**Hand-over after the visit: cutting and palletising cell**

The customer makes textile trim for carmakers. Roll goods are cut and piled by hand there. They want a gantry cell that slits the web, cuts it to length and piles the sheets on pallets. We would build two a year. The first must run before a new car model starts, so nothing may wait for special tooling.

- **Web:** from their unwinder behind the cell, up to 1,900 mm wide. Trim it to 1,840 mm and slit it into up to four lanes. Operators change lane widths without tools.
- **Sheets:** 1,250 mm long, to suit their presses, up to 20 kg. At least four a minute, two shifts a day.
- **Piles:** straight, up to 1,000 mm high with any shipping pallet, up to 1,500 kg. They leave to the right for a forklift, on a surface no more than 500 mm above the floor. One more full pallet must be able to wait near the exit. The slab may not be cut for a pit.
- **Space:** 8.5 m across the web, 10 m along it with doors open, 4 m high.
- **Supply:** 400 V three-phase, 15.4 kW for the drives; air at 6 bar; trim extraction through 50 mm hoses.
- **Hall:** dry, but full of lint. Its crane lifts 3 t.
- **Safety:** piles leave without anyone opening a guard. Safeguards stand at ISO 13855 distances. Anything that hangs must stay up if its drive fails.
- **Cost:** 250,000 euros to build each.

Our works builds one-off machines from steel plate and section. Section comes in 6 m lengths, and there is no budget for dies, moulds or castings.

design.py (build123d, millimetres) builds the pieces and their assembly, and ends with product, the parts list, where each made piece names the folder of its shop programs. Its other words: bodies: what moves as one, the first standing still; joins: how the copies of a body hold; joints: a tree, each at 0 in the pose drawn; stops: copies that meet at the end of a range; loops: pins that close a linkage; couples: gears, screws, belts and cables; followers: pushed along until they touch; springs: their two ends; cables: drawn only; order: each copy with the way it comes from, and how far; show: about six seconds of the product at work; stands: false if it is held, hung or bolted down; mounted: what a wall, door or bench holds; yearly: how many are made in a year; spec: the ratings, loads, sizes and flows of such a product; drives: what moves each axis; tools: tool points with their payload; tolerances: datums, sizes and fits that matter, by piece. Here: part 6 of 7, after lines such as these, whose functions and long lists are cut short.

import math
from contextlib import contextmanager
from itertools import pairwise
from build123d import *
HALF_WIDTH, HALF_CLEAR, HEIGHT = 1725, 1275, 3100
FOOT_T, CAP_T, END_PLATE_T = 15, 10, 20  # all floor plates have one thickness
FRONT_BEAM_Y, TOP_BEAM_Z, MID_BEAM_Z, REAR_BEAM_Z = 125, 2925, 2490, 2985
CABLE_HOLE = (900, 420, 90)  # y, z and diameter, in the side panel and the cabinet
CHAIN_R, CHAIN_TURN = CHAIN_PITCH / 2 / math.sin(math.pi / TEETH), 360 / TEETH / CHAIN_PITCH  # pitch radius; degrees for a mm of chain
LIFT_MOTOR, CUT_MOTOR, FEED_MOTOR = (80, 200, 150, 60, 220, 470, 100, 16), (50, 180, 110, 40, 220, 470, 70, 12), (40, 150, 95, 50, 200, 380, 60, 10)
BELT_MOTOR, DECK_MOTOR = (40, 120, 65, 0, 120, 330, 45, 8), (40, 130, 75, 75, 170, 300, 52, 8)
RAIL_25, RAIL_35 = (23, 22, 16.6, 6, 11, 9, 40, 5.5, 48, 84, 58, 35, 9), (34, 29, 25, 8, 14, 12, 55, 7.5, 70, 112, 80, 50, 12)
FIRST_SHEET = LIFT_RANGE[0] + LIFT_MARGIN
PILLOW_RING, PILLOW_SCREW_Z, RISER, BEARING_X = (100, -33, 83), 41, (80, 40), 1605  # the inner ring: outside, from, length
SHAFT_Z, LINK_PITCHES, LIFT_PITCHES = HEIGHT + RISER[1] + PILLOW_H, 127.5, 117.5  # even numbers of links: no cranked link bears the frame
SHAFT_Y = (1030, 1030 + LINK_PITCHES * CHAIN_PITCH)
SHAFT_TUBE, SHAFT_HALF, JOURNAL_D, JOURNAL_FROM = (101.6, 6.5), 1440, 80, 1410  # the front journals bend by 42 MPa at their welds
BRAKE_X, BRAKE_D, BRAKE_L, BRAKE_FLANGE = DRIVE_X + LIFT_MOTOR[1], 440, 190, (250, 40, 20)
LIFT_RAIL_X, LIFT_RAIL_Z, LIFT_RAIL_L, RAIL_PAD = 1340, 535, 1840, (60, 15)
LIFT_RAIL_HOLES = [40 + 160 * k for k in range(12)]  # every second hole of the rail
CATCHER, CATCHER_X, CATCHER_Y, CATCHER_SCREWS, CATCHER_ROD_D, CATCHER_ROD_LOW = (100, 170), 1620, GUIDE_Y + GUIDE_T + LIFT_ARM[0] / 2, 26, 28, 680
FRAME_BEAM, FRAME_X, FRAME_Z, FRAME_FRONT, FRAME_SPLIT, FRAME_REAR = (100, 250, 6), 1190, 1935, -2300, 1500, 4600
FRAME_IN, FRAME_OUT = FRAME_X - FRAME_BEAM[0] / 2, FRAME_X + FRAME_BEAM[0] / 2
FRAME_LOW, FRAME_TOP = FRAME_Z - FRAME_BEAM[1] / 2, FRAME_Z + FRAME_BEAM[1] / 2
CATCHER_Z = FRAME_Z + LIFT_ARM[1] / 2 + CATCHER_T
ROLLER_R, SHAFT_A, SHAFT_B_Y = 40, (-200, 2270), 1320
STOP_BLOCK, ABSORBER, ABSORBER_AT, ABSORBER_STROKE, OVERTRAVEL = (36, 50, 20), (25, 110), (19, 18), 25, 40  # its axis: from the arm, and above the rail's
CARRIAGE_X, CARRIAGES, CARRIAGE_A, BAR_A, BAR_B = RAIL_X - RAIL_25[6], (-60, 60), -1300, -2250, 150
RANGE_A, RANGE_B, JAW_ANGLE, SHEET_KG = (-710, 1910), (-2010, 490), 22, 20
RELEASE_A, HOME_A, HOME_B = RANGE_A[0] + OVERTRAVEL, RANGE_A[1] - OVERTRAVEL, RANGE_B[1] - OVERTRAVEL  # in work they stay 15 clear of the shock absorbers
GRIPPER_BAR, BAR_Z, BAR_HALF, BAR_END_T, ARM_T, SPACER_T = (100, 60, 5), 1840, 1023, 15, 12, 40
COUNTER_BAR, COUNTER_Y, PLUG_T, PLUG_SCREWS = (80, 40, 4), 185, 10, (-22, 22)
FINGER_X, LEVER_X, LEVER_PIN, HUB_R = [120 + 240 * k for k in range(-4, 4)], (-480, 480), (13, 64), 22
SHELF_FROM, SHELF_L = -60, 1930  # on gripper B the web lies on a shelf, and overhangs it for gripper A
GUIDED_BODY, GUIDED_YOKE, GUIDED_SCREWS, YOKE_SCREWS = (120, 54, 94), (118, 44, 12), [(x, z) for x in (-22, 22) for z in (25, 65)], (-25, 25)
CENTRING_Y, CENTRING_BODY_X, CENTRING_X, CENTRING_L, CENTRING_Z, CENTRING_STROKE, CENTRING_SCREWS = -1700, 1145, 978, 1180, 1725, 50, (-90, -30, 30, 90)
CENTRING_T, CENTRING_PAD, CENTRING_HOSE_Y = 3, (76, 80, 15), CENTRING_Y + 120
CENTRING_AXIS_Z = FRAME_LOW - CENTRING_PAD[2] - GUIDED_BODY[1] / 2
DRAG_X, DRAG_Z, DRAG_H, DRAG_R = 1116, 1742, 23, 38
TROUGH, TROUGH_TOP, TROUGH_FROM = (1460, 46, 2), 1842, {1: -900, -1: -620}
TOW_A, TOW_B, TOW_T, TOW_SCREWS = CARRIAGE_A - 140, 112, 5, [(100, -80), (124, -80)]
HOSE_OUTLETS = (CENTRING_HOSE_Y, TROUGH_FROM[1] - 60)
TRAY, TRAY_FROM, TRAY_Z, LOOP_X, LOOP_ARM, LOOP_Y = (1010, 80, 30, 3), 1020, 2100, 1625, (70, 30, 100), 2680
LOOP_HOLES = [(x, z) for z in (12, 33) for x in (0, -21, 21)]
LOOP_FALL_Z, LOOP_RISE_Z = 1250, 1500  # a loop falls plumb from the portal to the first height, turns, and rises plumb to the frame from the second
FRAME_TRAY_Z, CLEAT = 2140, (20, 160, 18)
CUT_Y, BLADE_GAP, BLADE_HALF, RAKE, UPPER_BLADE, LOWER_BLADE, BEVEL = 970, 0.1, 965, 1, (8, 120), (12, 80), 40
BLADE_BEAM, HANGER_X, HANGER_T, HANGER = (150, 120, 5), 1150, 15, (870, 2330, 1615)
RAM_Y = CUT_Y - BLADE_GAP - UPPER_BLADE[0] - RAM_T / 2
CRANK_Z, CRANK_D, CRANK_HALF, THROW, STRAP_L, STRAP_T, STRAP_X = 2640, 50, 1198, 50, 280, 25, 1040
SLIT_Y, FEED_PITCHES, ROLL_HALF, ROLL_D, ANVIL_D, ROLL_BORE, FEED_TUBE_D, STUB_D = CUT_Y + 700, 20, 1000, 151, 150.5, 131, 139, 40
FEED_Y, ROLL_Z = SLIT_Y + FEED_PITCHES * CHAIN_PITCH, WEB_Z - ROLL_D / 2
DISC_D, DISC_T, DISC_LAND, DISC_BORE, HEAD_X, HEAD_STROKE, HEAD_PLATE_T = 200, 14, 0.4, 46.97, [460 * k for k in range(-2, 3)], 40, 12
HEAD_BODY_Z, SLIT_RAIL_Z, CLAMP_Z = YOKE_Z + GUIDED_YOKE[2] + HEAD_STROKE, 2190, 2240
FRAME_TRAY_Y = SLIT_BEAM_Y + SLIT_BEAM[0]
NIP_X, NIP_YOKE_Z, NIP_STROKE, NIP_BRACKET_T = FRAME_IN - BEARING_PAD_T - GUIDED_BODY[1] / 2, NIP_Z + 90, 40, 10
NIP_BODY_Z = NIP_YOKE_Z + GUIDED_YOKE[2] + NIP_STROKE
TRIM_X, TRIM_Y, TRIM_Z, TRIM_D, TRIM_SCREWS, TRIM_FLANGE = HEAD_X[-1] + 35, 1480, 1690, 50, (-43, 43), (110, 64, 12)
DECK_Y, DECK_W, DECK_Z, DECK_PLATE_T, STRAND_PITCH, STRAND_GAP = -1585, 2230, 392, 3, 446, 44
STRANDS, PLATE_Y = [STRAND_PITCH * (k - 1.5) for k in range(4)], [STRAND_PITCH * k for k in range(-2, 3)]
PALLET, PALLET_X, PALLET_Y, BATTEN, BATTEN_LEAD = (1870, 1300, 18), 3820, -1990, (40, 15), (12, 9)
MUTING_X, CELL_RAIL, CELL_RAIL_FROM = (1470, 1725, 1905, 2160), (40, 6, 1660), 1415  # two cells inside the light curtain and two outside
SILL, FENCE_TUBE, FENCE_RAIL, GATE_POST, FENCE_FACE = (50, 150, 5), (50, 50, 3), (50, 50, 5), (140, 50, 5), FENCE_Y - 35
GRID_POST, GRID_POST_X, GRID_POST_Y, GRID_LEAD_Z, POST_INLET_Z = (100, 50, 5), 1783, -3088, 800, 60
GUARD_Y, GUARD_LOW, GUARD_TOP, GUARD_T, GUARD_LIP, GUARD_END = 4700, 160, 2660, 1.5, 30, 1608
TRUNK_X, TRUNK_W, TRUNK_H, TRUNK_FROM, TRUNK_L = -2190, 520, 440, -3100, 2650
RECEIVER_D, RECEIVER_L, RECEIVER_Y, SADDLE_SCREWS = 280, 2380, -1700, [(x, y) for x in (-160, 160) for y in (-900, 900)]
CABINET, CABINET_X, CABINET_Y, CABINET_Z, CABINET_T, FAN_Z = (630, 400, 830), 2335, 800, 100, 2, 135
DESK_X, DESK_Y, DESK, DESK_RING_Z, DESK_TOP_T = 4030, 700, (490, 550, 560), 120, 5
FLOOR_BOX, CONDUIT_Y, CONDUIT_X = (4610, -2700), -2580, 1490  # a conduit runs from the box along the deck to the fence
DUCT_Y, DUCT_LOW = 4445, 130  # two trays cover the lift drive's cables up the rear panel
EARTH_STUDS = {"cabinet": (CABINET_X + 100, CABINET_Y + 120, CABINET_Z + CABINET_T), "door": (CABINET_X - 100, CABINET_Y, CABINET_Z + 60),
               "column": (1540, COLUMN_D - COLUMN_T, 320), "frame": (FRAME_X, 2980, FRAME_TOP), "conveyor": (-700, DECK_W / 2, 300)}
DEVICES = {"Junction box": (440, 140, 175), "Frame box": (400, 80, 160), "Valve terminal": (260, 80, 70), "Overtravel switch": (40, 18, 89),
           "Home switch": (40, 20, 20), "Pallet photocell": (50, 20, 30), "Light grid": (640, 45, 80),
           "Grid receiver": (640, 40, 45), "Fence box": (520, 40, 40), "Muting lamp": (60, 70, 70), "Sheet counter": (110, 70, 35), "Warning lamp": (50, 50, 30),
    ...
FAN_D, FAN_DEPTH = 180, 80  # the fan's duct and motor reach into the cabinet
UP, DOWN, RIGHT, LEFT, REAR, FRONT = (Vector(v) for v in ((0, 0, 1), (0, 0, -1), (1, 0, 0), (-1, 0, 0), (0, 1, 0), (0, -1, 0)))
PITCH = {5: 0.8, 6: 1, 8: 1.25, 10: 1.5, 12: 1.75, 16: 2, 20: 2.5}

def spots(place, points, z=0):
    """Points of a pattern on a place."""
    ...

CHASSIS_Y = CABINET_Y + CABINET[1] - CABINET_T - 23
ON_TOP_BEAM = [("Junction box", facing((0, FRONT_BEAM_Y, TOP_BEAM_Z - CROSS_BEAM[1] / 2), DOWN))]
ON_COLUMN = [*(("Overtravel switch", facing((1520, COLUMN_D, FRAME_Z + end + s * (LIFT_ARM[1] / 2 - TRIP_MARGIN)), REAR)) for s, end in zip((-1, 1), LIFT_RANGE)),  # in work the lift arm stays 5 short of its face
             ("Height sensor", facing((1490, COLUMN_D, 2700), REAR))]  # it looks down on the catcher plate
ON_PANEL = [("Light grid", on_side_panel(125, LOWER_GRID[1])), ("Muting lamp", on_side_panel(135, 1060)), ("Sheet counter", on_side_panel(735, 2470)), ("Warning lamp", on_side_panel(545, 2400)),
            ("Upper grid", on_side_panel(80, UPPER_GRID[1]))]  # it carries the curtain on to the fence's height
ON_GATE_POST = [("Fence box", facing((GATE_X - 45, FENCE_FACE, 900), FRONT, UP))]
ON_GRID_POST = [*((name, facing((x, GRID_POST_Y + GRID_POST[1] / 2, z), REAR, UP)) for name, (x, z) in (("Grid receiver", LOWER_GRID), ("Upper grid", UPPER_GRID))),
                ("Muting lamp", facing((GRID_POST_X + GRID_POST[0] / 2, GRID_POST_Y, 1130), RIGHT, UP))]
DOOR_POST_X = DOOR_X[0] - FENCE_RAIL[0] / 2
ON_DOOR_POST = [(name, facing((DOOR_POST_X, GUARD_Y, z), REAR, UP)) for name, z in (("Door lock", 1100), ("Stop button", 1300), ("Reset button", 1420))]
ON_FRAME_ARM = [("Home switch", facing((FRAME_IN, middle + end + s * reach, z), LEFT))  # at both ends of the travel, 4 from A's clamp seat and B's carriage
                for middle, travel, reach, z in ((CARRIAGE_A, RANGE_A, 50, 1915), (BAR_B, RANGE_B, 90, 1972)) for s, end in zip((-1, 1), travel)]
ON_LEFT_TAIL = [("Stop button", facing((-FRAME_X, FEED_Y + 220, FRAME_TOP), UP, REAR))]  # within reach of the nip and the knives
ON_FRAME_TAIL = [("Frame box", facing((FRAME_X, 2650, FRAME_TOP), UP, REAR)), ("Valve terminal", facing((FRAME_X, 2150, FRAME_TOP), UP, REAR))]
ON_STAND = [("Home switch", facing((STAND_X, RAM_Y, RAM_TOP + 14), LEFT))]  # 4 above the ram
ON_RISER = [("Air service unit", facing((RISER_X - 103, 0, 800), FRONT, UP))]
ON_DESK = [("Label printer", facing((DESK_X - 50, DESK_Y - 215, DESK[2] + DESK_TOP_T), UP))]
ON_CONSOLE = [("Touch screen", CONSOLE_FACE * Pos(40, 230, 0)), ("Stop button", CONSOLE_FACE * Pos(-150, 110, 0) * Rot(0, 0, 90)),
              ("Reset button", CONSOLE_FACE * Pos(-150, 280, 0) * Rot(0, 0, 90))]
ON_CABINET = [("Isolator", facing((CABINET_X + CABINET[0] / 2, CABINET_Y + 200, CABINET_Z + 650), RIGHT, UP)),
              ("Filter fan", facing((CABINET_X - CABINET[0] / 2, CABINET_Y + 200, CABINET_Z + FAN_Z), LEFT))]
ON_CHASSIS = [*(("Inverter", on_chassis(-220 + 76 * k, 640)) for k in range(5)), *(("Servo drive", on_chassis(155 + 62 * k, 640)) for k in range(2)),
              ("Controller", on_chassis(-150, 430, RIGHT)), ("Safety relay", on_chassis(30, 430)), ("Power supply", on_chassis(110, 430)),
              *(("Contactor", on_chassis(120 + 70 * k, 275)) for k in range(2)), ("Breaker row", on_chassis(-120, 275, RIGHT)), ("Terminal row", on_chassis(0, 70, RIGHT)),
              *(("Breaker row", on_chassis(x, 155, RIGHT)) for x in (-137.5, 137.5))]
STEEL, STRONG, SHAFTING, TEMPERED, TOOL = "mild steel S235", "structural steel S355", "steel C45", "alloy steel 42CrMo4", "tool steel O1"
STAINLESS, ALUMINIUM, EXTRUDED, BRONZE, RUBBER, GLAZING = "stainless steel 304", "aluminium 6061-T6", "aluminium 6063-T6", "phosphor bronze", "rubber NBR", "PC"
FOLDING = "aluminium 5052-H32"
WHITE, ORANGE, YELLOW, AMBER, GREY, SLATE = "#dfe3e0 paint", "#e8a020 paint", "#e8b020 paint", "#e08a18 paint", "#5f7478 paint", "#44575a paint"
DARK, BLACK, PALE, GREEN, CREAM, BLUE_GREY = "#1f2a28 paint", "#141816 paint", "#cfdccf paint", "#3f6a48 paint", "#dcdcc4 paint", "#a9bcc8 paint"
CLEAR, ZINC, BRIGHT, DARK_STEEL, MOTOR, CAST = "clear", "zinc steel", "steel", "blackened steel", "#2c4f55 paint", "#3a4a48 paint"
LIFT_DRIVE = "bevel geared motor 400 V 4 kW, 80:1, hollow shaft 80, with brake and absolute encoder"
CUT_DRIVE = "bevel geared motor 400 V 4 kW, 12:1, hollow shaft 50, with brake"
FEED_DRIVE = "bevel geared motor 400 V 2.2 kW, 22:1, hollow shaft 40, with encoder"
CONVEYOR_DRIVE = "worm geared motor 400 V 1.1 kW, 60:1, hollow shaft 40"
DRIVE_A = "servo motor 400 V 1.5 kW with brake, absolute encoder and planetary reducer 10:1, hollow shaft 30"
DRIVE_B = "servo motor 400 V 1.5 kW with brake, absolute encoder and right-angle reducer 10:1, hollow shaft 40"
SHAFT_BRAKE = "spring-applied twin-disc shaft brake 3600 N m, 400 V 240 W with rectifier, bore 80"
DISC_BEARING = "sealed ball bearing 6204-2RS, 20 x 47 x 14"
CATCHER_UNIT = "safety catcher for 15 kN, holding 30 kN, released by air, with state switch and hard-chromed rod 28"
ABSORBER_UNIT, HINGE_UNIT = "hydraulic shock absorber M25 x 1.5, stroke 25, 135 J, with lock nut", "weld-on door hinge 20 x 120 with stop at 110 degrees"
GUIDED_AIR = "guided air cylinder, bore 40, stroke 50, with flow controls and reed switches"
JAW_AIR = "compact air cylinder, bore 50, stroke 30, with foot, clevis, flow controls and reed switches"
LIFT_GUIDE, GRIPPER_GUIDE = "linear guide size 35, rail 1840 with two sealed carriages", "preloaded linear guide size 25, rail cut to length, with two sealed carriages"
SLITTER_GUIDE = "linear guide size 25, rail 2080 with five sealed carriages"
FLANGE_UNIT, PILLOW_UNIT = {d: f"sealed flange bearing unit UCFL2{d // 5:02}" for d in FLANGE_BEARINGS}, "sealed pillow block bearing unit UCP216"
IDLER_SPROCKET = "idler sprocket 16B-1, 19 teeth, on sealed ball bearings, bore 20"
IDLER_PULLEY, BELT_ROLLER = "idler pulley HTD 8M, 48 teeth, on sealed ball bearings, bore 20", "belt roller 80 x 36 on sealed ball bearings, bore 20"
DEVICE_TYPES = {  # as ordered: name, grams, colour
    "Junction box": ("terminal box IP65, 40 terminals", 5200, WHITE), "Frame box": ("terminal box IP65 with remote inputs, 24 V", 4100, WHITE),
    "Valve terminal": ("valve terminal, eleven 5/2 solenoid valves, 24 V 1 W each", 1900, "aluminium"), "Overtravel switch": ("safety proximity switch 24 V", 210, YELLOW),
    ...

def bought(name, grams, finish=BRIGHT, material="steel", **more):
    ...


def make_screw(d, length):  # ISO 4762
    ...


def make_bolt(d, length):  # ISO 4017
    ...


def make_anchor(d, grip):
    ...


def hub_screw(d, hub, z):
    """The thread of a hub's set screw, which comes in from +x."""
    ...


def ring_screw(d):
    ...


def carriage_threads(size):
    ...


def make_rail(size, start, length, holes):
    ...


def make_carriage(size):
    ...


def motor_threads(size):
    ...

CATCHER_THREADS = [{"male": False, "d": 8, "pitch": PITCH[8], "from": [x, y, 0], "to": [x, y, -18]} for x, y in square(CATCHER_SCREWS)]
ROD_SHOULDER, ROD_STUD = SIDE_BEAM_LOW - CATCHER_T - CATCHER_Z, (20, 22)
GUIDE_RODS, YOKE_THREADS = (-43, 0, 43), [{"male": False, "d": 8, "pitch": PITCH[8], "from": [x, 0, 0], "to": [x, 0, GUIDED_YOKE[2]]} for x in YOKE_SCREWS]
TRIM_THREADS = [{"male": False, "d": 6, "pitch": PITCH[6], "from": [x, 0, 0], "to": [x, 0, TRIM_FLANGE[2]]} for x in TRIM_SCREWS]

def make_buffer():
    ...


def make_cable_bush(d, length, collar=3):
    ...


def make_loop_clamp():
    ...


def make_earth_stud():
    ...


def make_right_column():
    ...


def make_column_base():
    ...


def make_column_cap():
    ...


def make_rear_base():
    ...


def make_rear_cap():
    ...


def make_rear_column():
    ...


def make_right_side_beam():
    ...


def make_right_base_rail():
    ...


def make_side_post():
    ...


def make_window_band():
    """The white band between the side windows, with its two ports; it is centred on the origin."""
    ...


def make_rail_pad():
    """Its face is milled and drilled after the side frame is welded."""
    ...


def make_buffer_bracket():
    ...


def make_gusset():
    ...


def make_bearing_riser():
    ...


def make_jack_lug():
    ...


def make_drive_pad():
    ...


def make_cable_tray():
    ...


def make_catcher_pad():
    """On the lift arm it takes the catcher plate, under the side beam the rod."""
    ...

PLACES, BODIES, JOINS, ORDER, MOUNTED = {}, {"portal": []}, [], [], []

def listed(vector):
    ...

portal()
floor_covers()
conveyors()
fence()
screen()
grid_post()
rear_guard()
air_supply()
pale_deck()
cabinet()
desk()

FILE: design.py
MOUNTED += [copy for copy in BODIES["portal"] if copy.split("-")[0] in ("Foot", "Column base", "Rear base", "Riser base")]


# ---------------------------------------------------------------- Cables and hoses

CABLES = []
SHEATH, MOTOR_SHEATH, HOSE, EARTH = "dark grey plastic", "black rubber", "blue plastic", "#7fae2e plastic"


def cable(d, finish, *runs):
    """Each run is a body and the corners of the cable's way on it; between two runs the cable hangs free."""
    through = []
    for body, *corners in runs:
        points = [Vector(corner) for corner in corners]
        for k, (a, b) in enumerate(pairwise(points)):
            way, ends = (b - a).normalized(), (k > 0, k < len(points) - 2)
            bend = min(4 * d, (b - a).length / max(sum(ends), 1) - 0.5)
            through += [[body, listed(a + way * bend * ends[0]), listed(way)], [body, listed(b - way * bend * ends[1]), listed(way)]]
    CABLES.append({"d": d, "finish": finish, "through": through})


def terminal(items, k, out=60, x=0):
    """From the face of a device straight out."""
    name, place = items[k]
    return spots(place, [(x, 0)], DEVICES[name][2]) + spots(place, [(x, 0)], DEVICES[name][2] + out)


def behind(items, k, deep=50, x=0):
    """Through the hole behind a device, into it."""
    return spots(items[k][1], [(x, 0)], -deep) + spots(items[k][1], [(x, 0)])


def motor_terminals(name, size, copy=0, out=70):
    """Into the lid of a geared motor's terminal box."""
    _, w, half, drop, d, length, _, _ = size
    lid = max(w / 2, d / 2 + 15) + d / 2 + 30
    return [(PLACES[name][copy] * Pos(half + 0.3 * length, -drop, z)).position for z in (lid + out, lid)]


def from_cabinet(k, side, slot, x=0):
    """From a device on the chassis out through one of the cabinet's side holes; the slot is the cable's place in the hole."""
    face, hole = terminal(ON_CHASSIS, k, x=x)[0], (CABLE_HOLE[0] + slot[0], CABLE_HOLE[1] + slot[1])
    return [face, (face.X, hole[0], face.Z), (CABINET_X + side * 195, hole[0], hole[1]), Vector(CABINET_X + side * 480 + side * slot[1], *hole)]


def on_floor(start, d, *corners):
    """Down to the floor and along it; a corner's None keeps the coordinate before it."""
    way = [Vector(start.X, start.Y, d / 2)]
    for x, y in corners:
        way.append(Vector(way[-1].X if x is None else x, way[-1].Y if y is None else y, d / 2))
    return way


def wire_cabinet():
    controller, relay, supply, contactors, breakers, terminals, branches = 7, 8, 9, (10, 11), 12, 13, (14, 15)
    start = Vector(CABINET_X + 520, CABLE_HOLE[0] + 15, CABLE_HOLE[1] + 15)
    isolator = behind(ON_CABINET, 0, 60)
    cable(20, MOTOR_SHEATH, ("portal", *on_floor(start, 20, (None, 1700))[::-1], start, (isolator[0].X - 30, start.Y, start.Z), (isolator[0].X - 30, start.Y, isolator[0].Z), *isolator))
    cable(12, SHEATH, ("portal", *terminal(ON_CHASSIS, breakers, 150, 90), *behind(ON_CABINET, 0, 70)))
    cable(5, SHEATH, ("portal", *terminal(ON_CHASSIS, terminals, 90, -180), *(behind(ON_CABINET, 1, FAN_DEPTH + out)[0] for out in (30, 0))))
    for name, way, x in (("cabinet", UP, 100), ("door", REAR, -100)):
        stud = Vector(EARTH_STUDS[name]) + way * 10
        cable(6, EARTH, ("portal", *terminal(ON_CHASSIS, terminals, 210, x), stud + way * 40, stud))
    power = [(breakers, contactors[0], 12), (*contactors, 12), (contactors[1], branches[0], 12), (*branches, 12), *((branches[k // 4], k, 8) for k in range(7)), (breakers, supply, 6), (contactors[1], terminals, 6)]
    low_voltage = [(supply, controller, 5), (supply, relay, 5), (supply, terminals, 8), (controller, terminals, 10), (relay, terminals, 8), (relay, controller, 5)]
    field_bus = [(a, b, 5) for a, b in pairwise((controller, *range(7)))]
    safe_off = [(relay, k, 5) for k in (*contactors, *range(7))]
    for leads, x in ((power, 0), (low_voltage, 15), (field_bus, 35), (safe_off, -30)):
        for a, b, d in leads:
            first, second = terminal(ON_CHASSIS, a, x=x)[0], terminal(ON_CHASSIS, b, x=x)[0]
            cable(d, SHEATH, ("portal", first, (first.X, CHASSIS_Y - 215, first.Z), (second.X, CHASSIS_Y - 215, second.Z), second))


def wire_floor():
    """Motors, sensors, guards and the desk, reached under the floor covers and the decks."""
    eye_y, duct_x, brake_x, jamb_y = DECK_Y + PLATE_Y[1], HALF_WIDTH + 20, BRAKE_X + BRAKE_L / 2, GUARD_Y - FENCE_RAIL[1] / 2
    box_y = FLOOR_BOX[1] + DEVICES["Floor box"][1] / 2
    to_box = lambda x: [(GRID_POST_X + x, GRID_POST_Y, GRID_LEAD_Z), (GRID_POST_X + x, FENCE_FACE + 25, GRID_LEAD_Z), *behind(ON_GATE_POST, 0, 25)]
    cells = [(5, 13, -1, (-16 + 6 * k, -38), [(None, eye_y + 90 + 6 * k), (x, None)], [(x, eye_y + 90 + 6 * k, 373), (x, eye_y + 10, 373)]) for k, x in enumerate(MUTING_X)]
    for d, source, side, slot, corners, end in (
            (16, 0, -1, (20, -18), [(1790, 1050), (None, 4420)], [(duct_x, DUCT_Y + 12, 70), (duct_x, DUCT_Y + 12, 2880), (2105, 4560, 2900), *motor_terminals("Lift motor", LIFT_MOTOR)]),
            (8, 13, -1, (0, -30), [(1772, 1050), (None, 4420)], [(duct_x, DUCT_Y - 12, 70), (duct_x, DUCT_Y - 12, 2830), (brake_x, DUCT_Y - 12, 2850), (brake_x, SHAFT_Y[1], 2920), (brake_x, SHAFT_Y[1], SHAFT_Z - BRAKE_D / 2)]),
            (9, 13, -1, (30, -6), [(1812, 1050), (None, 3700), (DOOR_POST_X, None), (None, 4540)],
             [(DOOR_POST_X, 4600, POST_INLET_Z), (DOOR_POST_X, jamb_y, POST_INLET_Z), *behind(ON_DOOR_POST, 0, 25)]),
            (12, 3, -1, (-22, -16), [(None, -520), (1045, None), (None, -170)], motor_terminals("Conveyor motor", DECK_MOTOR)),
            (12, 4, 1, (-22, -16), [(None, -520), (4425, None), (None, -170)], motor_terminals("Conveyor motor", DECK_MOTOR, 1)),
            (5, 13, -1, (-10, -26), [(None, -560), (800, None), (None, eye_y)], [(800, eye_y, 367), (900, eye_y, 367)]),
            (5, 13, 1, (-10, -26), [(None, -560), (4180, None), (None, eye_y)], [(4180, eye_y, 367), (4280, eye_y, 367)]),
            (6, 13, -1, (-2, -19), [(None, -540), (510, None), (None, -400)], [(510, -400, 300), (510, -460, 300)]),
            (6, 13, 1, (20, -10), [(None, -500), (3890, None), (None, -400)], [(3890, -400, 300), (3890, -460, 300)]),
            (7, 13, 1, (-2, -36), [(None, -580), (4100, None), (None, -2380), (FLOOR_BOX[0] + 30, None), (None, -2520)], [(FLOOR_BOX[0] + 30, CONDUIT_Y, 40), (FLOOR_BOX[0] + 30, box_y, 40)]),
            (12, 13, 1, (5, -24), [(3620, None), (3660, 820), (DESK_X + 100, None)], [(DESK_X + 100, 820, 660), *behind(ON_CONSOLE, 0, 90)]), *cells):
        way = from_cabinet(source, side, slot, 4 * slot[0] * (source == 13))
        cable(d, MOTOR_SHEATH if source < 13 else EARTH if d == 6 else SHEATH, ("portal", *way, *on_floor(way[-1], d, *corners), *end))
    inlet = Vector(GRID_POST_X - GRID_POST[0] / 2 + 10, GRID_POST_Y, POST_INLET_Z)
    cable(16, "white plastic", ("portal", (FLOOR_BOX[0] - 30, box_y, 40), (FLOOR_BOX[0] - 30, CONDUIT_Y, 40),
                                *on_floor(Vector(FLOOR_BOX[0] - 200, CONDUIT_Y), 16, (CONDUIT_X, None), (None, GRID_POST_Y)), inlet + LEFT * 120, inlet))
    cable(7, SHEATH, ("portal", inlet, (GRID_POST_X, GRID_POST_Y, POST_INLET_Z), *to_box(0)))
    cable(5, SHEATH, ("portal", *behind(ON_GRID_POST, 0, 25)[::-1], *to_box(7)))
    for items in (ON_GRID_POST, ON_DOOR_POST):
        for k in (0, 1):
            cable(5, SHEATH, ("portal", *behind(items, k, 25, 3)[::-1], *behind(items, k + 1, 25, -3)))
    cable(5, SHEATH, ("portal", *behind(ON_CONSOLE, 1, 50, 3)[::-1], *behind(ON_CONSOLE, 2)))
    cable(5, SHEATH, ("portal", *behind(ON_CONSOLE, 0, 50, 9)[::-1], *behind(ON_CONSOLE, 1)))
    cable(5, SHEATH, ("portal", *behind(ON_CONSOLE, 0, 70, -9)[::-1], (DESK_X + 115, 820, 640), (DESK_X + 115, 820, 510), *behind(ON_DESK, 0, 54)))


def wire_portal():
    """Up the right column to the switches and the junction box, and from there to the air supply."""
    def into_column(slot, x):
        way = from_cabinet(13, -1, slot, 4 * slot[0])
        return [*way[:-1], (x, way[-1].Y, way[-1].Z), (x, 400, way[-1].Z)]

    for k, (items, device) in enumerate([(ON_PANEL, 0), (ON_PANEL, 1), (ON_PANEL, 3), (ON_PANEL, 4), (ON_COLUMN, 0), (ON_COLUMN, 1), (ON_COLUMN, 2)]):
        way, end = into_column((-36 + 5.5 * k, 4), 1610 + 7 * k), behind(items, device)
        cable(5, SHEATH, ("portal", *way, (way[-1][0], 400, end[0].Z), *end))
    way = from_cabinet(13, -1, (3, 3))
    cable(5, SHEATH, ("portal", *way[:-1], (1677, way[-1].Y, way[-1].Z), (1677, way[-1].Y, ON_PANEL[2][1].position.Z), *behind(ON_PANEL, 2)))
    way = into_column((-26, -6), 1655)
    cable(12, SHEATH, ("portal", *way, (1655, FRONT_BEAM_Y, 600), (1655, FRONT_BEAM_Y, TOP_BEAM_Z), *behind(ON_TOP_BEAM, 0, 100, 4)))
    way, stud = into_column((0, -8), 1625), Vector(EARTH_STUDS["column"]) + FRONT * 10
    cable(6, EARTH, ("portal", *way, (stud.X, 400, stud.Z), stud))
    unit, low = behind(ON_RISER, 0, 260, 9), CABLE_HOLE[1] + 20
    cable(6, SHEATH, ("portal", *behind(ON_TOP_BEAM, 0, 100, -7)[::-1], (-1650, FRONT_BEAM_Y, TOP_BEAM_Z), (-1650, 300, 700), (-1650, 300, low), (-1900, 300, low), (-1900, 260, unit[0].Z), *unit))


def across(lane, d, start, end):
    """Along the trays behind the slitter beam."""
    return [(x, FRAME_TRAY_Y + lane, FRAME_TRAY_Z + d / 2) for x in (start, end)]


def wire_frame():
    """Five trailing cables hang in a loop beside the frame: one from each drive to its motor, and one to the frame box, which carries 24 V only.
    The loops are 2100 long or more between their clamps: with the frame on its lower buffers they still bend by 10 diameters. The upper row hangs inside the lower."""
    side, top = FRAME_OUT + CLEAT[2] + 7, FRAME_TRAY_Z + 7
    servo_a = [*across(35, 14, side, -side), (-side, 1700, 2052), (-side, -70, 2052), (-1700, -70, 2052), (-1700, -70, 2450), (-1700, SHAFT_A[0], 2450), (-1700, SHAFT_A[0], SHAFT_A[1] + 110)]
    feeds = ((14, 1, (14, 10), 2102, [(side, 1201, 2102), (side, 1201, CRANK_Z - CUT_MOTOR[3]), *motor_terminals("Guillotine motor", CUT_MOTOR)[1:]]),
             (14, 6, (30, 10), 2117, [(side, SHAFT_B_Y + 60, 2117), (FRAME_OUT - 30, SHAFT_B_Y, 2155), *motor_terminals("Servo B", BELT_MOTOR)[1:]]),
             (14, 2, (20, 26), 2132, [(side, 2030, 2132), *across(51, 14, side, -1570), *motor_terminals("Feed motor", FEED_MOTOR, out=50)]),
             (14, 5, (4, 24), top, servo_a), (16, 13, (-14, 24), 2185, []))
    for (d, source, slot, z, onward), (u, v) in zip(feeds, LOOP_HOLES):
        way, x, y, clamp = from_cabinet(source, -1, slot), LOOP_X + u, LOOP_Y + u, FRAME_OUT + LOOP_ARM[2] + v
        cable(d, MOTOR_SHEATH, ("portal", *way[:-1], (x, way[-1].Y, way[-1].Z), (x, way[-1].Y, TRAY_Z + v), (x, LOOP_Y - 500 + v, TRAY_Z + v), (x, LOOP_Y - 500 + v, LOOP_FALL_Z + 2 * v)),
              ("frame", (clamp, y, LOOP_RISE_Z + 2 * v), (clamp, y, z), (side if onward else FRAME_X + 40, y, z), *onward))
    stud = Vector(EARTH_STUDS["frame"]) + UP * 10
    cable(6, EARTH, ("frame", (FRAME_X, 2850, 2130), (FRAME_X, stud.Y, 2130), stud))
    cable(5, SHEATH, ("frame", (FRAME_X + 40, 2480, 2090), (side - 4, 2480, 2090), (side - 4, 1290, 2090), (1120, 1290, 2090), (1120, 1290, 2470), (1120, RAM_Y, 2470), *terminal(ON_STAND, 0, 50)[::-1]))
    button = ON_LEFT_TAIL[0][1].position + UP * 18
    cable(5, SHEATH, ("frame", (FRAME_X - 40, 2500, 2190), (1020, 2500, 2190), (1020, FRAME_TRAY_Y + 130, 2190), *across(130, 5, 960, -960), (-1020, FRAME_TRAY_Y + 130, 2190),
                      (-1020, button.Y, 2190), (-1020, button.Y, button.Z), button + RIGHT * 25))
    for items, k, x in (*((ON_FRAME_ARM, k, 3 * k - 8) for k in range(4)), (ON_FRAME_TAIL, 1, 7)):
        end = behind(items, k)
        cable(5, SHEATH, ("frame", *behind(ON_FRAME_TAIL, 0, FRAME_TOP - end[0].Z, x)[::-1], *end))


def energy_chain(side, gripper, tow_y):
    """It holds the jaw's twin hose and the lead of its reed switches; gives its fixed and its moving end."""
    x, start, high = side * DRAG_X, TROUGH_FROM[side], DRAG_Z + 2 * DRAG_R
    bend = start + TROUGH[0] - 2 * DRAG_R
    way = [("frame", start + 60, DRAG_Z, REAR), ("frame", bend, DRAG_Z, REAR), ("frame", bend + DRAG_R, DRAG_Z + DRAG_R, UP), ("frame", bend, high, FRONT), (gripper, tow_y, high, FRONT)]
    CABLES.append({"d": DRAG_H, "finish": "black plastic", "through": [[body, [x, y, z], listed(heading)] for body, y, z, heading in way]})
    return (x, start + 60, DRAG_Z), Vector(x, tow_y, high)


def pipe_air():
    """Receiver, service unit, a loop up to the frame's valves, and hoses from there to the cylinders and the catchers."""
    tank, z, unit = TRUNK_H + RECEIVER_D / 2 + 30, CABLE_HOLE[1] - 5, behind(ON_RISER, 0, 300, -4)
    tray, clamp, lane = TRAY_Z + LOOP_HOLES[0][1], FRAME_OUT + LOOP_ARM[2] + LOOP_HOLES[0][1], FRAME_OUT + CLEAT[2] + 4
    valves = lambda k: terminal(ON_FRAME_TAIL, 1, 160, -110 + 22 * k)
    cable(16, HOSE, ("portal", (TRUNK_X - 700, -3010, 8), (TRUNK_X - 330, -3010, 8), (TRUNK_X - 330, -3010, tank), (TRUNK_X, -3010, tank), (TRUNK_X, RECEIVER_Y - RECEIVER_L / 2, tank)))
    cable(16, HOSE, ("portal", (TRUNK_X, RECEIVER_Y + RECEIVER_L / 2, tank), (TRUNK_X, -380, tank), (TRUNK_X, -380, 1000), (unit[0].X, -55, 1000), (unit[0].X, -55, 880)))
    cable(16, HOSE, ("portal", *unit[::-1], (unit[0].X, 300, z), (-LOOP_X, 300, z), (-LOOP_X, 900, z), (-LOOP_X, 900, tray), (-LOOP_X, 2200, tray), (-LOOP_X, 2200, LOOP_FALL_Z)),
          ("frame", (-clamp, LOOP_Y, LOOP_RISE_Z), (-clamp, LOOP_Y, FRAME_TRAY_Z + 8), *across(68, 16, -clamp, FRAME_X), (FRAME_X, 1960, 2100), (FRAME_X, 2020, 2100)))
    for k, head in enumerate(HEAD_X):
        start = valves(k)
        cable(8, HOSE, ("frame", *start, (1100, 1830 - 12 * k, start[1].Z - 15), (head + 40, 1830 - 12 * k, start[1].Z - 15), (head + 40, 1745, start[1].Z + 40)),
              (f"head {k + 1}", (head + 40, SLIT_Y - 10, 2300), (head + 40, SLIT_Y - 10, HEAD_BODY_Z + GUIDED_BODY[2])))

    def in_arm(y, x, z):
        start = behind(ON_FRAME_TAIL, 1, FRAME_TOP - z, x)[::-1]
        return [*start, (FRAME_X, y, z)]

    def to_left(k, end=-lane):
        way = across(40 + 10 * k, 8, 1000, end)
        return [*valves(k), (1080, way[0][1], 2200), *way]

    cable(8, HOSE, ("frame", *in_arm(CENTRING_HOSE_Y, 8, 1885), (FRAME_X, CENTRING_HOSE_Y, CENTRING_AXIS_Z), (FRAME_X, CENTRING_Y + GUIDED_BODY[0] / 2, CENTRING_AXIS_Z)))
    cable(8, HOSE, ("frame", *to_left(5), (-lane, 1700, 2082), (-lane, CENTRING_Y, 2082), (-lane - 30, CENTRING_Y, CENTRING_AXIS_Z), (-CENTRING_BODY_X - GUIDED_BODY[2], CENTRING_Y, CENTRING_AXIS_Z)))
    for side, to_nip, to_catcher in ((1, valves(9), [*valves(10), (lane + 15, 2260, 2290), (lane + 15, 2260, 2064), (lane, 2150, 2064)]),
                                     (-1, [*to_left(8, -1000), (-NIP_X, FRAME_TRAY_Y + 120, 2200)], [*to_left(7), (-lane, 1700, 2064)])):
        cable(8, HOSE, ("frame", *to_nip, (side * NIP_X, FEED_Y, 2200), (side * NIP_X, FEED_Y, NIP_BODY_Z + GUIDED_BODY[2])))
        port = Vector(side * CATCHER_X, CATCHER_Y + 35, CATCHER_Z - CATCHER[1])
        cable(8, HOSE, ("frame", *to_catcher, (side * lane, 900, 2064), (side * lane, 900, 1825), (side * (lane + 60), port.Y, 1825), (port.X, port.Y, 1825), port))
    pipe_z, inlet, under = BAR_Z + LEVER_PIN[1], LEVER_X[1] + 32, FRAME_LOW - 13
    (fixed, tow), y = energy_chain(1, "gripper A", TOW_A), HOSE_OUTLETS[1]
    cable(8, HOSE, ("frame", *in_arm(y, 0, 1860), (FRAME_X, y, DRAG_Z), (DRAG_X, y, DRAG_Z), fixed))
    cable(8, HOSE, ("gripper A", tow, tow + FRONT * 60, (CARRIAGE_X + 5, TOW_A - 130, tow.Z), (CARRIAGE_X + 5, BAR_A + 130, tow.Z), (CARRIAGE_X + 5, BAR_A + 60, pipe_z - 10),
                    (CARRIAGE_X + 5, BAR_A, pipe_z - 10), (inlet, BAR_A, pipe_z - 10)))
    (fixed, tow), y = energy_chain(-1, "gripper B", BAR_B + TOW_B), TROUGH_FROM[-1] - 60
    cable(8, HOSE, ("frame", *to_left(6), (-lane, 1700, 2073), (-lane, y, 2073), (-lane, y, DRAG_Z), (-DRAG_X, y, DRAG_Z), fixed))
    cable(8, HOSE, ("gripper B", tow, tow + FRONT * 60, (-DRAG_X, BAR_B, under), (-DRAG_X, BAR_B - 58, under), (-990, BAR_B - 58, under), (-990, BAR_B - 58, pipe_z), (-900, BAR_B, pipe_z), (-inlet, BAR_B, pipe_z)))
    for letter, y in (("A", BAR_A), ("B", BAR_B)):
        cable(8, HOSE, (f"gripper {letter}", (LEVER_X[1] - 32, y, pipe_z), (LEVER_X[0] + 32, y, pipe_z)))


def pipe_trim():
    """Two suction hoses hang beside the bed and leave under the rear guard, to the plant's trim extractor."""
    for x in (-1350, 1350):
        cable(TRIM_D, SHEATH, ("frame", (math.copysign(HANGER_X, x), TRIM_Y, TRIM_Z), (x, TRIM_Y, TRIM_Z), (x, TRIM_Y, TRIM_Z - 200)),
              ("portal", (x, TRIM_Y + 600, TRIM_D / 2), (x, GUARD_Y + 150, TRIM_D / 2)))


wire_cabinet()
wire_floor()
wire_portal()
wire_frame()
pipe_air()
pipe_trim()

# One sheet of 1250. The pallet comes in and the frame goes down to it. The rolls push the web over apron and shelf; B brings it to A and runs back under it.
# A draws it to length, B takes its tail, the guillotine cuts. Both carry the sheet out and slide from under it, the plates square it, and the pallet leaves.
FEED_TURN, KNIVES = 360 / math.pi / ROLL_D, [f"knife {k}" for k in range(1, len(HEAD_X) + 1)]  # degrees for a mm of web drawn forward
SHEET_L, OVERHANG = 1250, 70
PUSHED = CUT_Y - (BAR_B + HOME_B + SHELF_FROM) + OVERHANG
HANDOVER = BAR_A + HOME_A + COUNTER_Y + COUNTER_BAR[0] / 2 + 12 - SHELF_FROM - BAR_B  # where B's shelf stands over A's ramp, 12 from its counter bar
BROUGHT = PUSHED + HOME_B - HANDOVER
AT_LENGTH, CARRIED = HOME_A + BROUGHT - SHEET_L, CUT_Y - SHEET_L / 2 - PALLET_Y
SHOW = [
    {"move": {"pallet": -PALLET_X, "bay conveyor": -PALLET_X * CHAIN_TURN, "lift": FIRST_SHEET, "gripper B": HOME_B, "gripper A": HOME_A, "jaw A": JAW_ANGLE, "jaw B": JAW_ANGLE,
              "nip lift": NIP_STROKE, **dict.fromkeys(KNIVES, HEAD_STROKE)}, "seconds": 1.4},
    {"move": dict.fromkeys([*KNIVES, "nip lift"], 0), "seconds": 0.15},
    {"move": {"feed": PUSHED * FEED_TURN}, "seconds": 0.25},
    {"move": {"jaw B": 0}, "seconds": 0.15},
    {"move": {"gripper B": HANDOVER, "feed": BROUGHT * FEED_TURN}, "seconds": 0.35},
    {"move": {"jaw A": 0, "jaw B": JAW_ANGLE}, "seconds": 0.15},
    {"move": {"gripper A": AT_LENGTH, "gripper B": HOME_B, "feed": SHEET_L * FEED_TURN}, "seconds": 0.35},
    {"move": {"jaw B": 0}, "seconds": 0.15},
    {"move": {"guillotine": 360}, "seconds": 0.5},
    {"move": {"gripper A": AT_LENGTH - CARRIED, "gripper B": HOME_B - CARRIED}, "seconds": 0.7},
    {"move": {"jaw B": JAW_ANGLE}, "seconds": 0.15},
    {"move": {"gripper B": 0}, "seconds": 0.4},
    {"move": {"jaw A": JAW_ANGLE, "gripper A": RELEASE_A}, "seconds": 0.2},
    {"move": {"right centring": CENTRING_STROKE, "left centring": CENTRING_STROKE}, "seconds": 0.2},
    {"move": {"lift": 0, "right centring": 0, "left centring": 0, "gripper A": 0, "jaw A": 0, "jaw B": 0}, "seconds": 0.8},
    {"move": {"pallet": 0, "bay conveyor": 0}, "seconds": 1}]

# ---------------------------------------------------------------- Pieces

MADE = {  # material and finish
    "Right column": (STEEL, WHITE), "Left column": (STEEL, WHITE), "Column base": (STEEL, WHITE), "Column cap": (STEEL, WHITE), "Rear base": (STEEL, WHITE),
    "Rear cap": (STEEL, WHITE), "Rear column": (STEEL, WHITE), "Right side beam": (STEEL, WHITE), "Left side beam": (STEEL, WHITE), "Right base rail": (STEEL, SLATE),
    "Left base rail": (STEEL, SLATE), "Side post": (STEEL, WHITE), "Window band": (STEEL, WHITE), "Port pane": (GLAZING, CLEAR), "Port frame": (STEEL, SLATE),
    "Upper pane": (GLAZING, CLEAR), "Lower pane": (GLAZING, CLEAR), "Mullion": (STEEL, SLATE), "Window rail": (STEEL, SLATE), "Upper stile": (STEEL, SLATE),
    "Lower stile": (STEEL, SLATE), "Right panel": (STEEL, WHITE), "Left panel": (STEEL, WHITE), "Rear panel": (STEEL, WHITE), "Middle beam": (STEEL, WHITE),
    "Rear beam": (STEEL, WHITE), "Top beam": (STEEL, WHITE), "Beam end": (STEEL, WHITE), "Rail pad": (STEEL, WHITE), "Buffer bracket": (STEEL, WHITE),
    "Gusset": (STEEL, WHITE), "Bearing riser": (STEEL, ORANGE), "Jack lug": (STEEL, ORANGE), "Tie rod": (STEEL, ORANGE), "Tie post": (STEEL, ORANGE),
    "Shaft tube": (STRONG, ORANGE), "Shaft plug": (STRONG, ORANGE), "Plain journal": (STRONG, BRIGHT), "Link journal": (STRONG, BRIGHT),
    "Drive journal": (STRONG, BRIGHT), "Drive pad": (STEEL, WHITE), "Drive plate": (STEEL, WHITE), "Take up": (STEEL, SLATE), "Lift idler post": (STEEL, SLATE),
    "Short idler post": (STEEL, WHITE), "Long idler post": (STEEL, WHITE), "Roller post": (STEEL, WHITE), "Right chain hood": (STEEL, ORANGE),
    "Left chain hood": (STEEL, ORANGE), "Link guard": (STEEL, WHITE), "Right frame arm": (STRONG, WHITE), "Left frame arm": (STRONG, WHITE),
    "Right frame tail": (STRONG, WHITE), "Left frame tail": (STRONG, WHITE), "Nut bar": (STEEL, WHITE), "Centring pad": (STEEL, WHITE), "Feed pad": (STEEL, WHITE),
    "Loop arm": (STEEL, WHITE), "Cable tray": (STEEL, WHITE), "Apron": (STEEL, GREEN), "Frame cap": (STEEL, WHITE),
    "Nose beam": (STEEL, WHITE), "Nose plate": (STEEL, WHITE), "Frame tie": (STEEL, WHITE), "Lift arm": (STEEL, WHITE),
    "Guide arm": (STEEL, WHITE), "Guide shim": (STAINLESS, "stainless steel"), "Guide plate": (STEEL, WHITE), "Chain anchor": (STEEL, WHITE), "Cheek": (STEEL, WHITE),
    "Bridge beam": (STEEL, WHITE), "Bridge plate": (STEEL, WHITE), "Motor neck": (STEEL, WHITE), "Motor flange": (STEEL, WHITE), "Shaft A tube": (STRONG, DARK),
    "Plain stub A": (STRONG, BRIGHT), "Drive stub A": (STRONG, BRIGHT), "Shaft B": (SHAFTING, BRIGHT), "Bearing pad": (STEEL, WHITE), "Belt torque plate": (STEEL, WHITE),
    "Gripper bar": (EXTRUDED, ORANGE), "Jaw nut plate": (ALUMINIUM, GREY), "Shelf": (STEEL, ORANGE), "Bar end": (ALUMINIUM, WHITE), "Counter bar": (STRONG, ORANGE),
    "Bar plug": (STEEL, GREY), "Rocker shaft": (SHAFTING, BRIGHT), "Rocker block": (BRONZE, "bronze"), "Finger": (STEEL, ZINC), "Finger pad": (RUBBER, "black rubber"),
    "Jaw lever": (STEEL, ZINC), "Gripper arm": (STEEL, WHITE), "Gripper hanger": (STEEL, ORANGE), "Bar spacer": (ALUMINIUM, "aluminium"),
    "Carriage spacer": (ALUMINIUM, "aluminium"), "Clamp seat": (STEEL, WHITE), "Centring bracket": (STEEL, SLATE), "Centring plate": (STAINLESS, "stainless steel"),
    "Cutter hanger": (STEEL, WHITE), "Blade beam": (STRONG, WHITE), "Lower blade": (TOOL, "ground steel"), "Upper blade": (TOOL, "ground steel"), "Ram": (STRONG, SLATE),
    "Ram beam": (STRONG, SLATE), "Blade shim": (STAINLESS, "stainless steel"), "Wrist lug": (STEEL, SLATE), "Wrist pin": (TEMPERED, BRIGHT), "Stand": (STEEL, WHITE),
    "Guillotine tie": (STEEL, WHITE), "Crank torque plate": (STEEL, WHITE), "Crank shaft": (SHAFTING, BRIGHT), "Eccentric": (TEMPERED, BRIGHT),
    "Eccentric cover": (STEEL, ZINC), "Strap liner": (BRONZE, "bronze"), "Strap": (STRONG, ORANGE), "Hold down bar": (STEEL, SLATE), "Hold down rod": (STRONG, BRIGHT),
    "Hold down lug": (STEEL, SLATE), "Hold down spring": ("spring steel", "blackened steel"), "Table": (STEEL, GREEN), "Anvil tube": (SHAFTING, "ground steel"),
    "Feed tube": (STRONG, BRIGHT), "Roll cover": (RUBBER, "black rubber"), "Nip stub": (STRONG, BRIGHT),
    "Sprocket stub": (STRONG, BRIGHT), "Drive stub": (STRONG, BRIGHT), "Roll hub": (STRONG, BRIGHT), "Feed plate": (STEEL, WHITE), "Slitter post": (STEEL, WHITE),
    "Slitter beam": (STEEL, WHITE), "Head plate": (ALUMINIUM, "aluminium"), "Disc holder": (STEEL, "blackened steel"), "Disc guard": (STEEL, ORANGE),
    "Disc axle": (SHAFTING, BRIGHT), "Deck front channel": (STEEL, AMBER), "Deck rear channel": (STEEL, AMBER), "Bay front channel": (STEEL, DARK),
    "Bay rear channel": (STEEL, DARK), "Deck track": (STEEL, DARK), "Bay track": (STEEL, DARK), "Deck wear strip": ("HDPE", "black plastic"),
    "Bay wear strip": ("HDPE", "black plastic"), "Deck plate": (STEEL, YELLOW), "Deck edge plate": (STEEL, YELLOW), "Bay plate": (STEEL, DARK),
    "Bay edge plate": (STEEL, DARK), "Lead plate": (STEEL, AMBER), "Nut plate": (STEEL, DARK), "Bearer": (STEEL, DARK), "Leg": (STEEL, DARK),
    "Foot": (STEEL, DARK), "Tail lug": (STEEL, DARK), "Front head plate": (STEEL, AMBER), "Rear head plate": (STEEL, DARK),
    "Middle plate": (STEEL, DARK), "Head shaft": (SHAFTING, BRIGHT), "Bay end beam": (STEEL, DARK), "Transfer plate": (STEEL, WHITE), "Pallet stop": (STEEL, AMBER),
    "Front skirt": (STEEL, YELLOW), "End skirt": (STEEL, YELLOW), "Spare skirt": (STEEL, YELLOW), "Pallet board": ("plywood", "#8c8a5c paint"),
    "Batten": ("beech", "beech"), "Spare bearer": (STEEL, DARK), "Back post": (STEEL, WHITE), "Bed bearer": (STEEL, DARK), "Spare side": (STEEL, WHITE),
    "Spare slat": (STEEL, PALE), "Back rail": (STEEL, WHITE), "Bed panel": (STEEL, DARK), "Black beam": (STEEL, BLACK), "Black cap": (STEEL, BLACK),
    "Yellow cap": (STEEL, YELLOW), "Short leg": (STEEL, DARK), "Floor tie": (STEEL, SLATE), "Yellow beam": (STEEL, YELLOW), "Front sill": (STEEL, GREY),
    "Front rail": (STEEL, GREY), "Return sill": (STEEL, GREY), "Return rail": (STEEL, GREY), "Fence post": (STEEL, GREY), "Corner post": (STEEL, GREY),
    "Return stile": (STEEL, GREY), "Screen post": (STEEL, WHITE), "Screen front": (GLAZING, CLEAR), "Screen side": (GLAZING, CLEAR), "Gate post": (STEEL, GREY),
    "Tube cap": (STEEL, GREY), "Sill cap": (STEEL, GREY), "Fence tab": (STEEL, GREY), "Return leg": (STEEL, GREY), "Kick plate": (STEEL, GREY),
    "Narrow pane": (GLAZING, CLEAR), "Wide pane": (GLAZING, CLEAR), "Return pane": (GLAZING, CLEAR), "Barrier": (STEEL, YELLOW), "Barrier tab": (STEEL, YELLOW),
    "Trunk end": (STEEL, DARK), "Trunk": (STEEL, DARK), "Air hood": (STEEL, WHITE), "Air hood side": (STEEL, WHITE), "Riser base": (STEEL, WHITE),
    "Riser cap": (STEEL, WHITE), "Riser": (STEEL, WHITE), "Cabinet shell": (STEEL, BLUE_GREY), "Cabinet lid": (STEEL, BLUE_GREY), "Cabinet leg": (STEEL, BLUE_GREY),
    "Cabinet door": (STEEL, BLUE_GREY), "Chassis stud": (STEEL, BLUE_GREY), "Chassis": ("galvanised steel DX51D", ZINC),
    "Notice panel": ("aluminium 5052-H32", "#e4e2e4 paint"), "Notice post": (STEEL, WHITE), "Desk leg": (STEEL, WHITE), "Desk front rail": (STEEL, WHITE),
    "Desk side rail": (STEEL, WHITE), "Desk mast": (STEEL, WHITE), "Mast head": (STEEL, WHITE), "Desk top": (STEEL, WHITE), "Console": (STEEL, CREAM),
    "Console side": (STEEL, CREAM),
    "Anchor plate": (STRONG, ZINC), "Anchor lug": (STEEL, WHITE), "Catcher pad": (STEEL, WHITE), "Catcher plate": (STRONG, WHITE),
    "Blade seat": (STRONG, SLATE), "Ram post": (STRONG, WHITE), "Idle tube": (STRONG, BRIGHT),
    "Nip bracket": (STEEL, SLATE), "Trim hood": (STEEL, GREEN), "Rail seat": (STEEL, WHITE),

    "Stop block": (STRONG, WHITE), "Chain trough": (STEEL, WHITE), "Ramp": (STEEL, WHITE), "Tow arm": (STEEL, ZINC),
    "Cell rail": (STEEL, DARK), "Bed rib": (STEEL, DARK), "Grid post": (STEEL, GREY),
    "Guard post": (STEEL, GREY), "Door post": (STEEL, GREY), "Guard panel": (STEEL, SLATE), "Guard wing": (STEEL, SLATE),
    "Floor cover": (FOLDING, "aluminium"),
    "Lane guard": (STEEL, DARK),
}
REPAINTED = {"Gripper bar A": ("Gripper bar", WHITE), "Counter bar A": ("Counter bar", WHITE)}  # the same piece in another colour
ABSORBER_THREAD = {"d": ABSORBER[0], "pitch": 1.5, "from": [0, 0, STOP_BLOCK[2]], "to": [0, 0, 0]}
BOUGHT = {
    "Dowel": {"bought": "ISO2338 12x24"},
    "Lever pin": bought("slotted spring pin ISO 8752 8 x 40, heavy duty", 9, DARK_STEEL),
    "Washer M12": {"bought": "ISO7089 M12"},
    "Washer M16": {"bought": "ISO7089 M16"},
    "Lock nut M16": {"bought": "ISO4035 M16"},
    "Large washer M10": bought("large washer ISO 7093 M10", 12),
    "Column anchor": bought("bonded floor anchor M20 with nut and washer", 190),
    "Foot anchor": bought("floor anchor M12 with nut and washer", 52),
    "Key 8x40": bought("parallel key DIN6885 A 8 x 7 x 40", 17),
    "Key 12x45": bought("parallel key DIN6885 A 12 x 8 x 45", 32),
    "Key 12x80": bought("parallel key DIN6885 A 12 x 8 x 80", 58),
    "Key 14x45": bought("parallel key DIN6885 A 14 x 9 x 45", 42),
    "Key 14x100": bought("parallel key DIN6885 A 14 x 9 x 100", 96),
    "Key 22x70": bought("parallel key DIN6885 B 22 x 14 x 70", 169),
    "Key 22x140": bought("parallel key DIN6885 A 22 x 14 x 140", 327),
    "Wrist bush": bought("dry-running PTFE-lined bronze bush 25 x 28 x 25", 26, "bronze", "bronze"),
    "Rod bush": bought("dry-running PTFE-lined bronze bush 20 x 23 x 50", 42, "bronze", "bronze"),
    "Disc bearing inner": bought(DISC_BEARING, 36),
    "Disc bearing outer": bought(DISC_BEARING, 70),
    "Lift sprocket": bought("sprocket 16B-1, 19 teeth, hub 120 x 92, bore 80, keyway 22", 5200, ORANGE, threads=hub_screw(JOURNAL_D, 120, 25)),
    "Front link sprocket": bought("sprocket 16B-2, 19 teeth, bore 80, keyway 22 under a gap", 5000, threads=hub_screw(JOURNAL_D, 120, 0)),
    "Rear link sprocket": bought("sprocket 16B-2, 19 teeth, bore 80, keyway 22 under a tooth", 5000, threads=hub_screw(JOURNAL_D, 120, 0)),
    "Sprocket": bought("sprocket 16B-1, 19 teeth, bore 40, keyway 12", 3200, threads=hub_screw(40, 80, 25)),
    "Idler sprocket": bought(IDLER_SPROCKET, 2300),
    "Idler sprocket sleeve": bought(IDLER_SPROCKET, 160),
    "Lift chain": bought("roller chain 16B-1, 254 pitches, with connecting link", 17450, DARK_STEEL),
    "Link chain": bought("roller chain 16B-2, 274 pitches, with connecting link", 37100, DARK_STEEL),
    "Feed chain": bought("roller chain 16B-1, 59 pitches, with cranked connecting link", 4050, DARK_STEEL),
    "Deck chain": bought("straight-plate roller chain C16B-1, 263 pitches, with cranked link, riveted endless", 19000, DARK_STEEL),
    "Bay chain": bought("straight-plate roller chain C16B-1, 235 pitches, with cranked link, riveted endless", 17000, DARK_STEEL),
    "Chain attachment": bought("bent attachment links K2 of the lift chain 16B-1, one side of three outer links", 200, DARK_STEEL),
    "Bearing 30 housing": bought(FLANGE_UNIT[30], 790, CAST, "cast iron"),
    "Bearing 30 ring": bought(FLANGE_UNIT[30], 140, threads=ring_screw(30)),
    "Bearing 40 housing": bought(FLANGE_UNIT[40], 1350, CAST, "cast iron"),
    "Bearing 40 ring": bought(FLANGE_UNIT[40], 280, threads=ring_screw(40)),
    "Bearing 50 housing": bought(FLANGE_UNIT[50], 1850, CAST, "cast iron"),
    "Bearing 50 ring": bought(FLANGE_UNIT[50], 350, threads=ring_screw(50)),
    "Pillow block housing": bought(PILLOW_UNIT, 7900, ORANGE, "cast iron"),
    "Pillow block ring": bought(PILLOW_UNIT, 1500, threads=hub_screw(JOURNAL_D, PILLOW_RING[0], PILLOW_SCREW_Z)),
    "Lift rail": bought(LIFT_GUIDE, 11600, "ground steel"),
    "Lift carriage": bought(LIFT_GUIDE, 1450, "ground steel", threads=carriage_threads(RAIL_35)),
    "Gripper rail": bought(GRIPPER_GUIDE, 8700, "ground steel"),
    "Gripper carriage": bought(GRIPPER_GUIDE, 510, "ground steel", threads=carriage_threads(RAIL_25)),
    "Slitter rail": bought(SLITTER_GUIDE, 6700, "ground steel"),
    "Slitter carriage": bought(SLITTER_GUIDE, 510, "ground steel", threads=carriage_threads(RAIL_25)),
    "Lift motor": bought(LIFT_DRIVE, 132000, MOTOR, "cast iron", threads=motor_threads(LIFT_MOTOR)),
    "Lift motor shaft": bought(LIFT_DRIVE, 7000),
    "Guillotine motor": bought(CUT_DRIVE, 78000, MOTOR, "cast iron", threads=motor_threads(CUT_MOTOR)),
    "Guillotine motor shaft": bought(CUT_DRIVE, 3000),
    "Feed motor": bought(FEED_DRIVE, 46000, MOTOR, "cast iron", threads=motor_threads(FEED_MOTOR)),
    "Feed motor shaft": bought(FEED_DRIVE, 2000),
    "Servo B": bought(DRIVE_B, 18000, MOTOR, "aluminium", threads=motor_threads(BELT_MOTOR)),
    "Servo B shaft": bought(DRIVE_B, 1200),
    "Conveyor motor": bought(CONVEYOR_DRIVE, 23000, MOTOR, "aluminium", threads=motor_threads(DECK_MOTOR)),
    "Conveyor motor shaft": bought(CONVEYOR_DRIVE, 1600),
    "Servo A": bought(DRIVE_A, 17000, MOTOR, "aluminium"),
    "Servo A shaft": bought(DRIVE_A, 800),
    "Shaft brake": bought(SHAFT_BRAKE, 140000, BLACK),
    "Shaft brake hub": bought(SHAFT_BRAKE, 7000),
    "Drive pulley A": bought("timing pulley HTD 8M, 48 teeth, 30 mm belt, bore 30, keyway", 3300, threads=hub_screw(30, 60, 28)),
    "Drive pulley B": bought("timing pulley HTD 8M, 48 teeth, 30 mm belt, bore 40, keyway", 3200, threads=hub_screw(40, 70, 28)),
    "Idler pulley": bought(IDLER_PULLEY, 1150, "aluminium", "aluminium"),
    "Idler pulley sleeve": bought(IDLER_PULLEY, 160),
    "Belt roller": bought(BELT_ROLLER, 520, "aluminium", "aluminium"),
    "Belt roller sleeve": bought(BELT_ROLLER, 160),
    "Belt A": {**bought("open timing belt HTD 8M, 30 wide, steel cord, 6792 long", 1000, "black rubber", "rubber"), "flexible": True},
    "Belt B": {**bought("open timing belt HTD 8M, 30 wide, steel cord, 7104 long", 1050, "black rubber", "rubber"), "flexible": True},
    "Belt clamp": bought("tension clamp for the ends of an open belt HTD 8M, 30 wide, 20 of take-up", 300, "aluminium", "aluminium"),
    "Guided cylinder": bought(GUIDED_AIR, 1350, "aluminium", "aluminium"),
    "Guided cylinder yoke": bought(GUIDED_AIR, 900, threads=YOKE_THREADS),
    "Jaw cylinder": bought(JAW_AIR, 620, "aluminium", "aluminium"),
    "Jaw cylinder rod": bought(JAW_AIR, 330),
    "Slitting disc": bought("crush-cut knife 200 x 47 x 14, edge 60 degrees, hardened and ground", 2900, "ground steel", "hardened tool steel"),
    "Buffer": bought("polyurethane buffer 63 x 38 with stud M10, 25 kN", 190, "black rubber", "polyurethane", threads=[{"male": True, "d": 10, "pitch": 1.5, "from": [0, 0, 0], "to": [0, 0, -15]}]),
    "Glazing screw": bought("button head screw M5 x 12 with captive washer 18", 6, ZINC, threads=[{"male": True, "d": 5, "pitch": PITCH[5], "from": [0, 0, 0], "to": [0, 0, -10.4]}]),
    "Cable bush 90": bought("rubber cable grommet for a hole of 90", 14, "black rubber", "rubber"),
    "Cable entry": bought("split cable entry for a hole of 90, with gripping inserts as strain relief", 120, "black plastic", "PA6"),
    "Cable bush 25": bought("rubber cable grommet for a hole of 25", 6, "black rubber", "rubber"),
    "Loop clamp": bought("cable clamp for six cables of 14 to 16, on a weld plate", 130, "black plastic"),
    "Earth stud": bought("earthing stud M6 on a weld plate 30, with nut", 15, "copper"),
    "Clinch nut": {"bought": "CLINCH M5"},
    "Rail stop": bought("polyurethane end stop for profile rail 25, with steel sleeve", 30, "black plastic", "polyurethane"),
    "Clamping lever": bought("clamping lever with stud M8 x 63", 95, "black plastic", "zinc", threads=[{"male": True, "d": 8, "pitch": 1.25, "from": [0, 0, 63], "to": [0, 0, 0]}]),
    "Washer M20": {"bought": "ISO7089 M20"},
    "Chain slide": bought("polyethylene slide rail for chain 16B-2, 66 x 38 x 940", 2200, "black plastic", "HDPE"),
    "Safety catcher": bought(CATCHER_UNIT, 7500, DARK_STEEL, threads=CATCHER_THREADS),
    "Catcher rod": bought(CATCHER_UNIT, 10200, "chrome", threads=[{"male": True, "d": ROD_STUD[0], "pitch": PITCH[20], "from": [0, 0, ROD_SHOULDER], "to": [0, 0, ROD_SHOULDER + ROD_STUD[1]]}]),
    "Grease nipple": bought("grease nipple DIN 71412 A, M6", 3, ZINC, threads=[{"male": True, "d": 6, "pitch": PITCH[6], "from": [0, 0, 0], "to": [0, 0, -5.5]}]),
    "Ram rail": bought(GRIPPER_GUIDE, 1870, "ground steel"),
    "Trim elbow": bought("flanged suction elbow 50 with hose socket", 950, ZINC, threads=TRIM_THREADS),
    "Shock absorber": bought(ABSORBER_UNIT, 280, DARK_STEEL, threads=[{"male": True, **ABSORBER_THREAD}]),
    "Absorber plunger": bought(ABSORBER_UNIT, 45, "chrome"),
    "Centring lip": bought("polyurethane wiper strip 8 x 75, 90 Shore A, 1180 long", 850, "black rubber", "polyurethane rubber"),
    "Cable cleat": bought("weld-on cable tie rail 20 x 18 x 160, with ties", 120, WHITE),
    "Rail A": bought(GRIPPER_GUIDE, 9100, "ground steel"),
    "Door hinge": bought(HINGE_UNIT, 270, GREY),
    "Hinge leaf": bought(HINGE_UNIT, 220, GREY),
    "Cover anchor": bought("floor anchor M8 with nut and washer", 14),
    "Air receiver": bought("air receiver 140 l, 11 bar, on saddles, with safety valve, gauge and drain", 62000, WHITE),
}
STANDARDS = {"Screw": "ISO4762", "Bolt": "ISO4017", "Button screw": "ISO7380", "Countersunk screw": "ISO10642", "Set screw": "ISO4026"}


def made(name, finish):
    return {"folder": name.lower().replace(" ", "_"), "material": MADE[name][0], "finish": finish}


PIECES = {
    **{name: made(name, finish) for name, (_, finish) in MADE.items()},
    **{name: made(*same) for name, same in REPAINTED.items()},
    **BOUGHT,
    **{name: bought(*ordered, "ABS" if "plastic" in ordered[2] else "steel") for name, ordered in DEVICE_TYPES.items()},
    **{name: {"bought": name.replace(kind, standard)} for name in PLACES for kind, standard in STANDARDS.items() if name.startswith(kind + " M")},
}


if __name__ == "__main__":
    assembly = Compound(children=[
        *[place * piece for piece in [make_column_base()] for place in PLACES["Column base"]],  # Column base
        *[place * piece for piece in [make_right_column()] for place in PLACES["Right column"]],  # Right column
        *[place * piece for piece in [make_column_cap()] for place in PLACES["Column cap"]],  # Column cap
        *[place * piece for piece in [make_right_side_beam()] for place in PLACES["Right side beam"]],  # Right side beam
        *[place * piece for piece in [make_right_base_rail()] for place in PLACES["Right base rail"]],  # Right base rail
        *[place * piece for piece in [make_rear_column()] for place in PLACES["Rear column"]],  # Rear column
        *[place * piece for piece in [make_rear_base()] for place in PLACES["Rear base"]],  # Rear base
        *[place * piece for piece in [make_rear_cap()] for place in PLACES["Rear cap"]],  # Rear cap
        *[place * piece for piece in [make_catcher_pad()] for place in PLACES["Catcher pad"]],  # Catcher pad
        *[place * piece for piece in [make_side_post()] for place in PLACES["Side post"]],  # Side post
        *[place * piece for piece in [make_cable_tray()] for place in PLACES["Cable tray"]],  # Cable tray
        *[place * piece for piece in [make_loop_clamp()] for place in PLACES["Loop clamp"]],  # Loop clamp
        *[place * piece for piece in [make_window_band()] for place in PLACES["Window band"]],  # Window band
        *[place * piece for piece in [make_rail_pad()] for place in PLACES["Rail pad"]],  # Rail pad
        *[place * piece for piece in [make_buffer_bracket()] for place in PLACES["Buffer bracket"]],  # Buffer bracket
        *[place * piece for piece in [make_gusset()] for place in PLACES["Gusset"]],  # Gusset
        *[place * piece for piece in [make_bearing_riser()] for place in PLACES["Bearing riser"]],  # Bearing riser
        *[place * piece for piece in [make_jack_lug()] for place in PLACES["Jack lug"]],  # Jack lug
        *[place * piece for piece in [make_earth_stud()] for place in PLACES["Earth stud"]],  # Earth stud
        *[place * piece for piece in [make_drive_pad()] for place in PLACES["Drive pad"]],  # Drive pad
        *[place * piece for piece in [make_bolt(16, 40)] for place in PLACES["Bolt M16x40"]],  # Bolt M16x40
        *[place * piece for piece in [make_anchor(20, FOOT_T)] for place in PLACES["Column anchor"]],  # Column anchor
        *[place * piece for piece in [make_cable_bush(CABLE_HOLE[2], 10)] for place in PLACES["Cable bush 90"]],  # Cable bush 90
        *[place * piece for piece in [make_rail(RAIL_35, 0, LIFT_RAIL_L, LIFT_RAIL_HOLES)] for place in PLACES["Lift rail"]],  # Lift rail
        *[place * piece for piece in [make_carriage(RAIL_35)] for place in PLACES["Lift carriage"]],  # Lift carriage
        *[place * piece for piece in [make_screw(8, 30)] for place in PLACES["Screw M8x30"]],  # Screw M8x30
        *[place * piece for piece in [make_buffer()] for place in PLACES["Buffer"]],  # Buffer
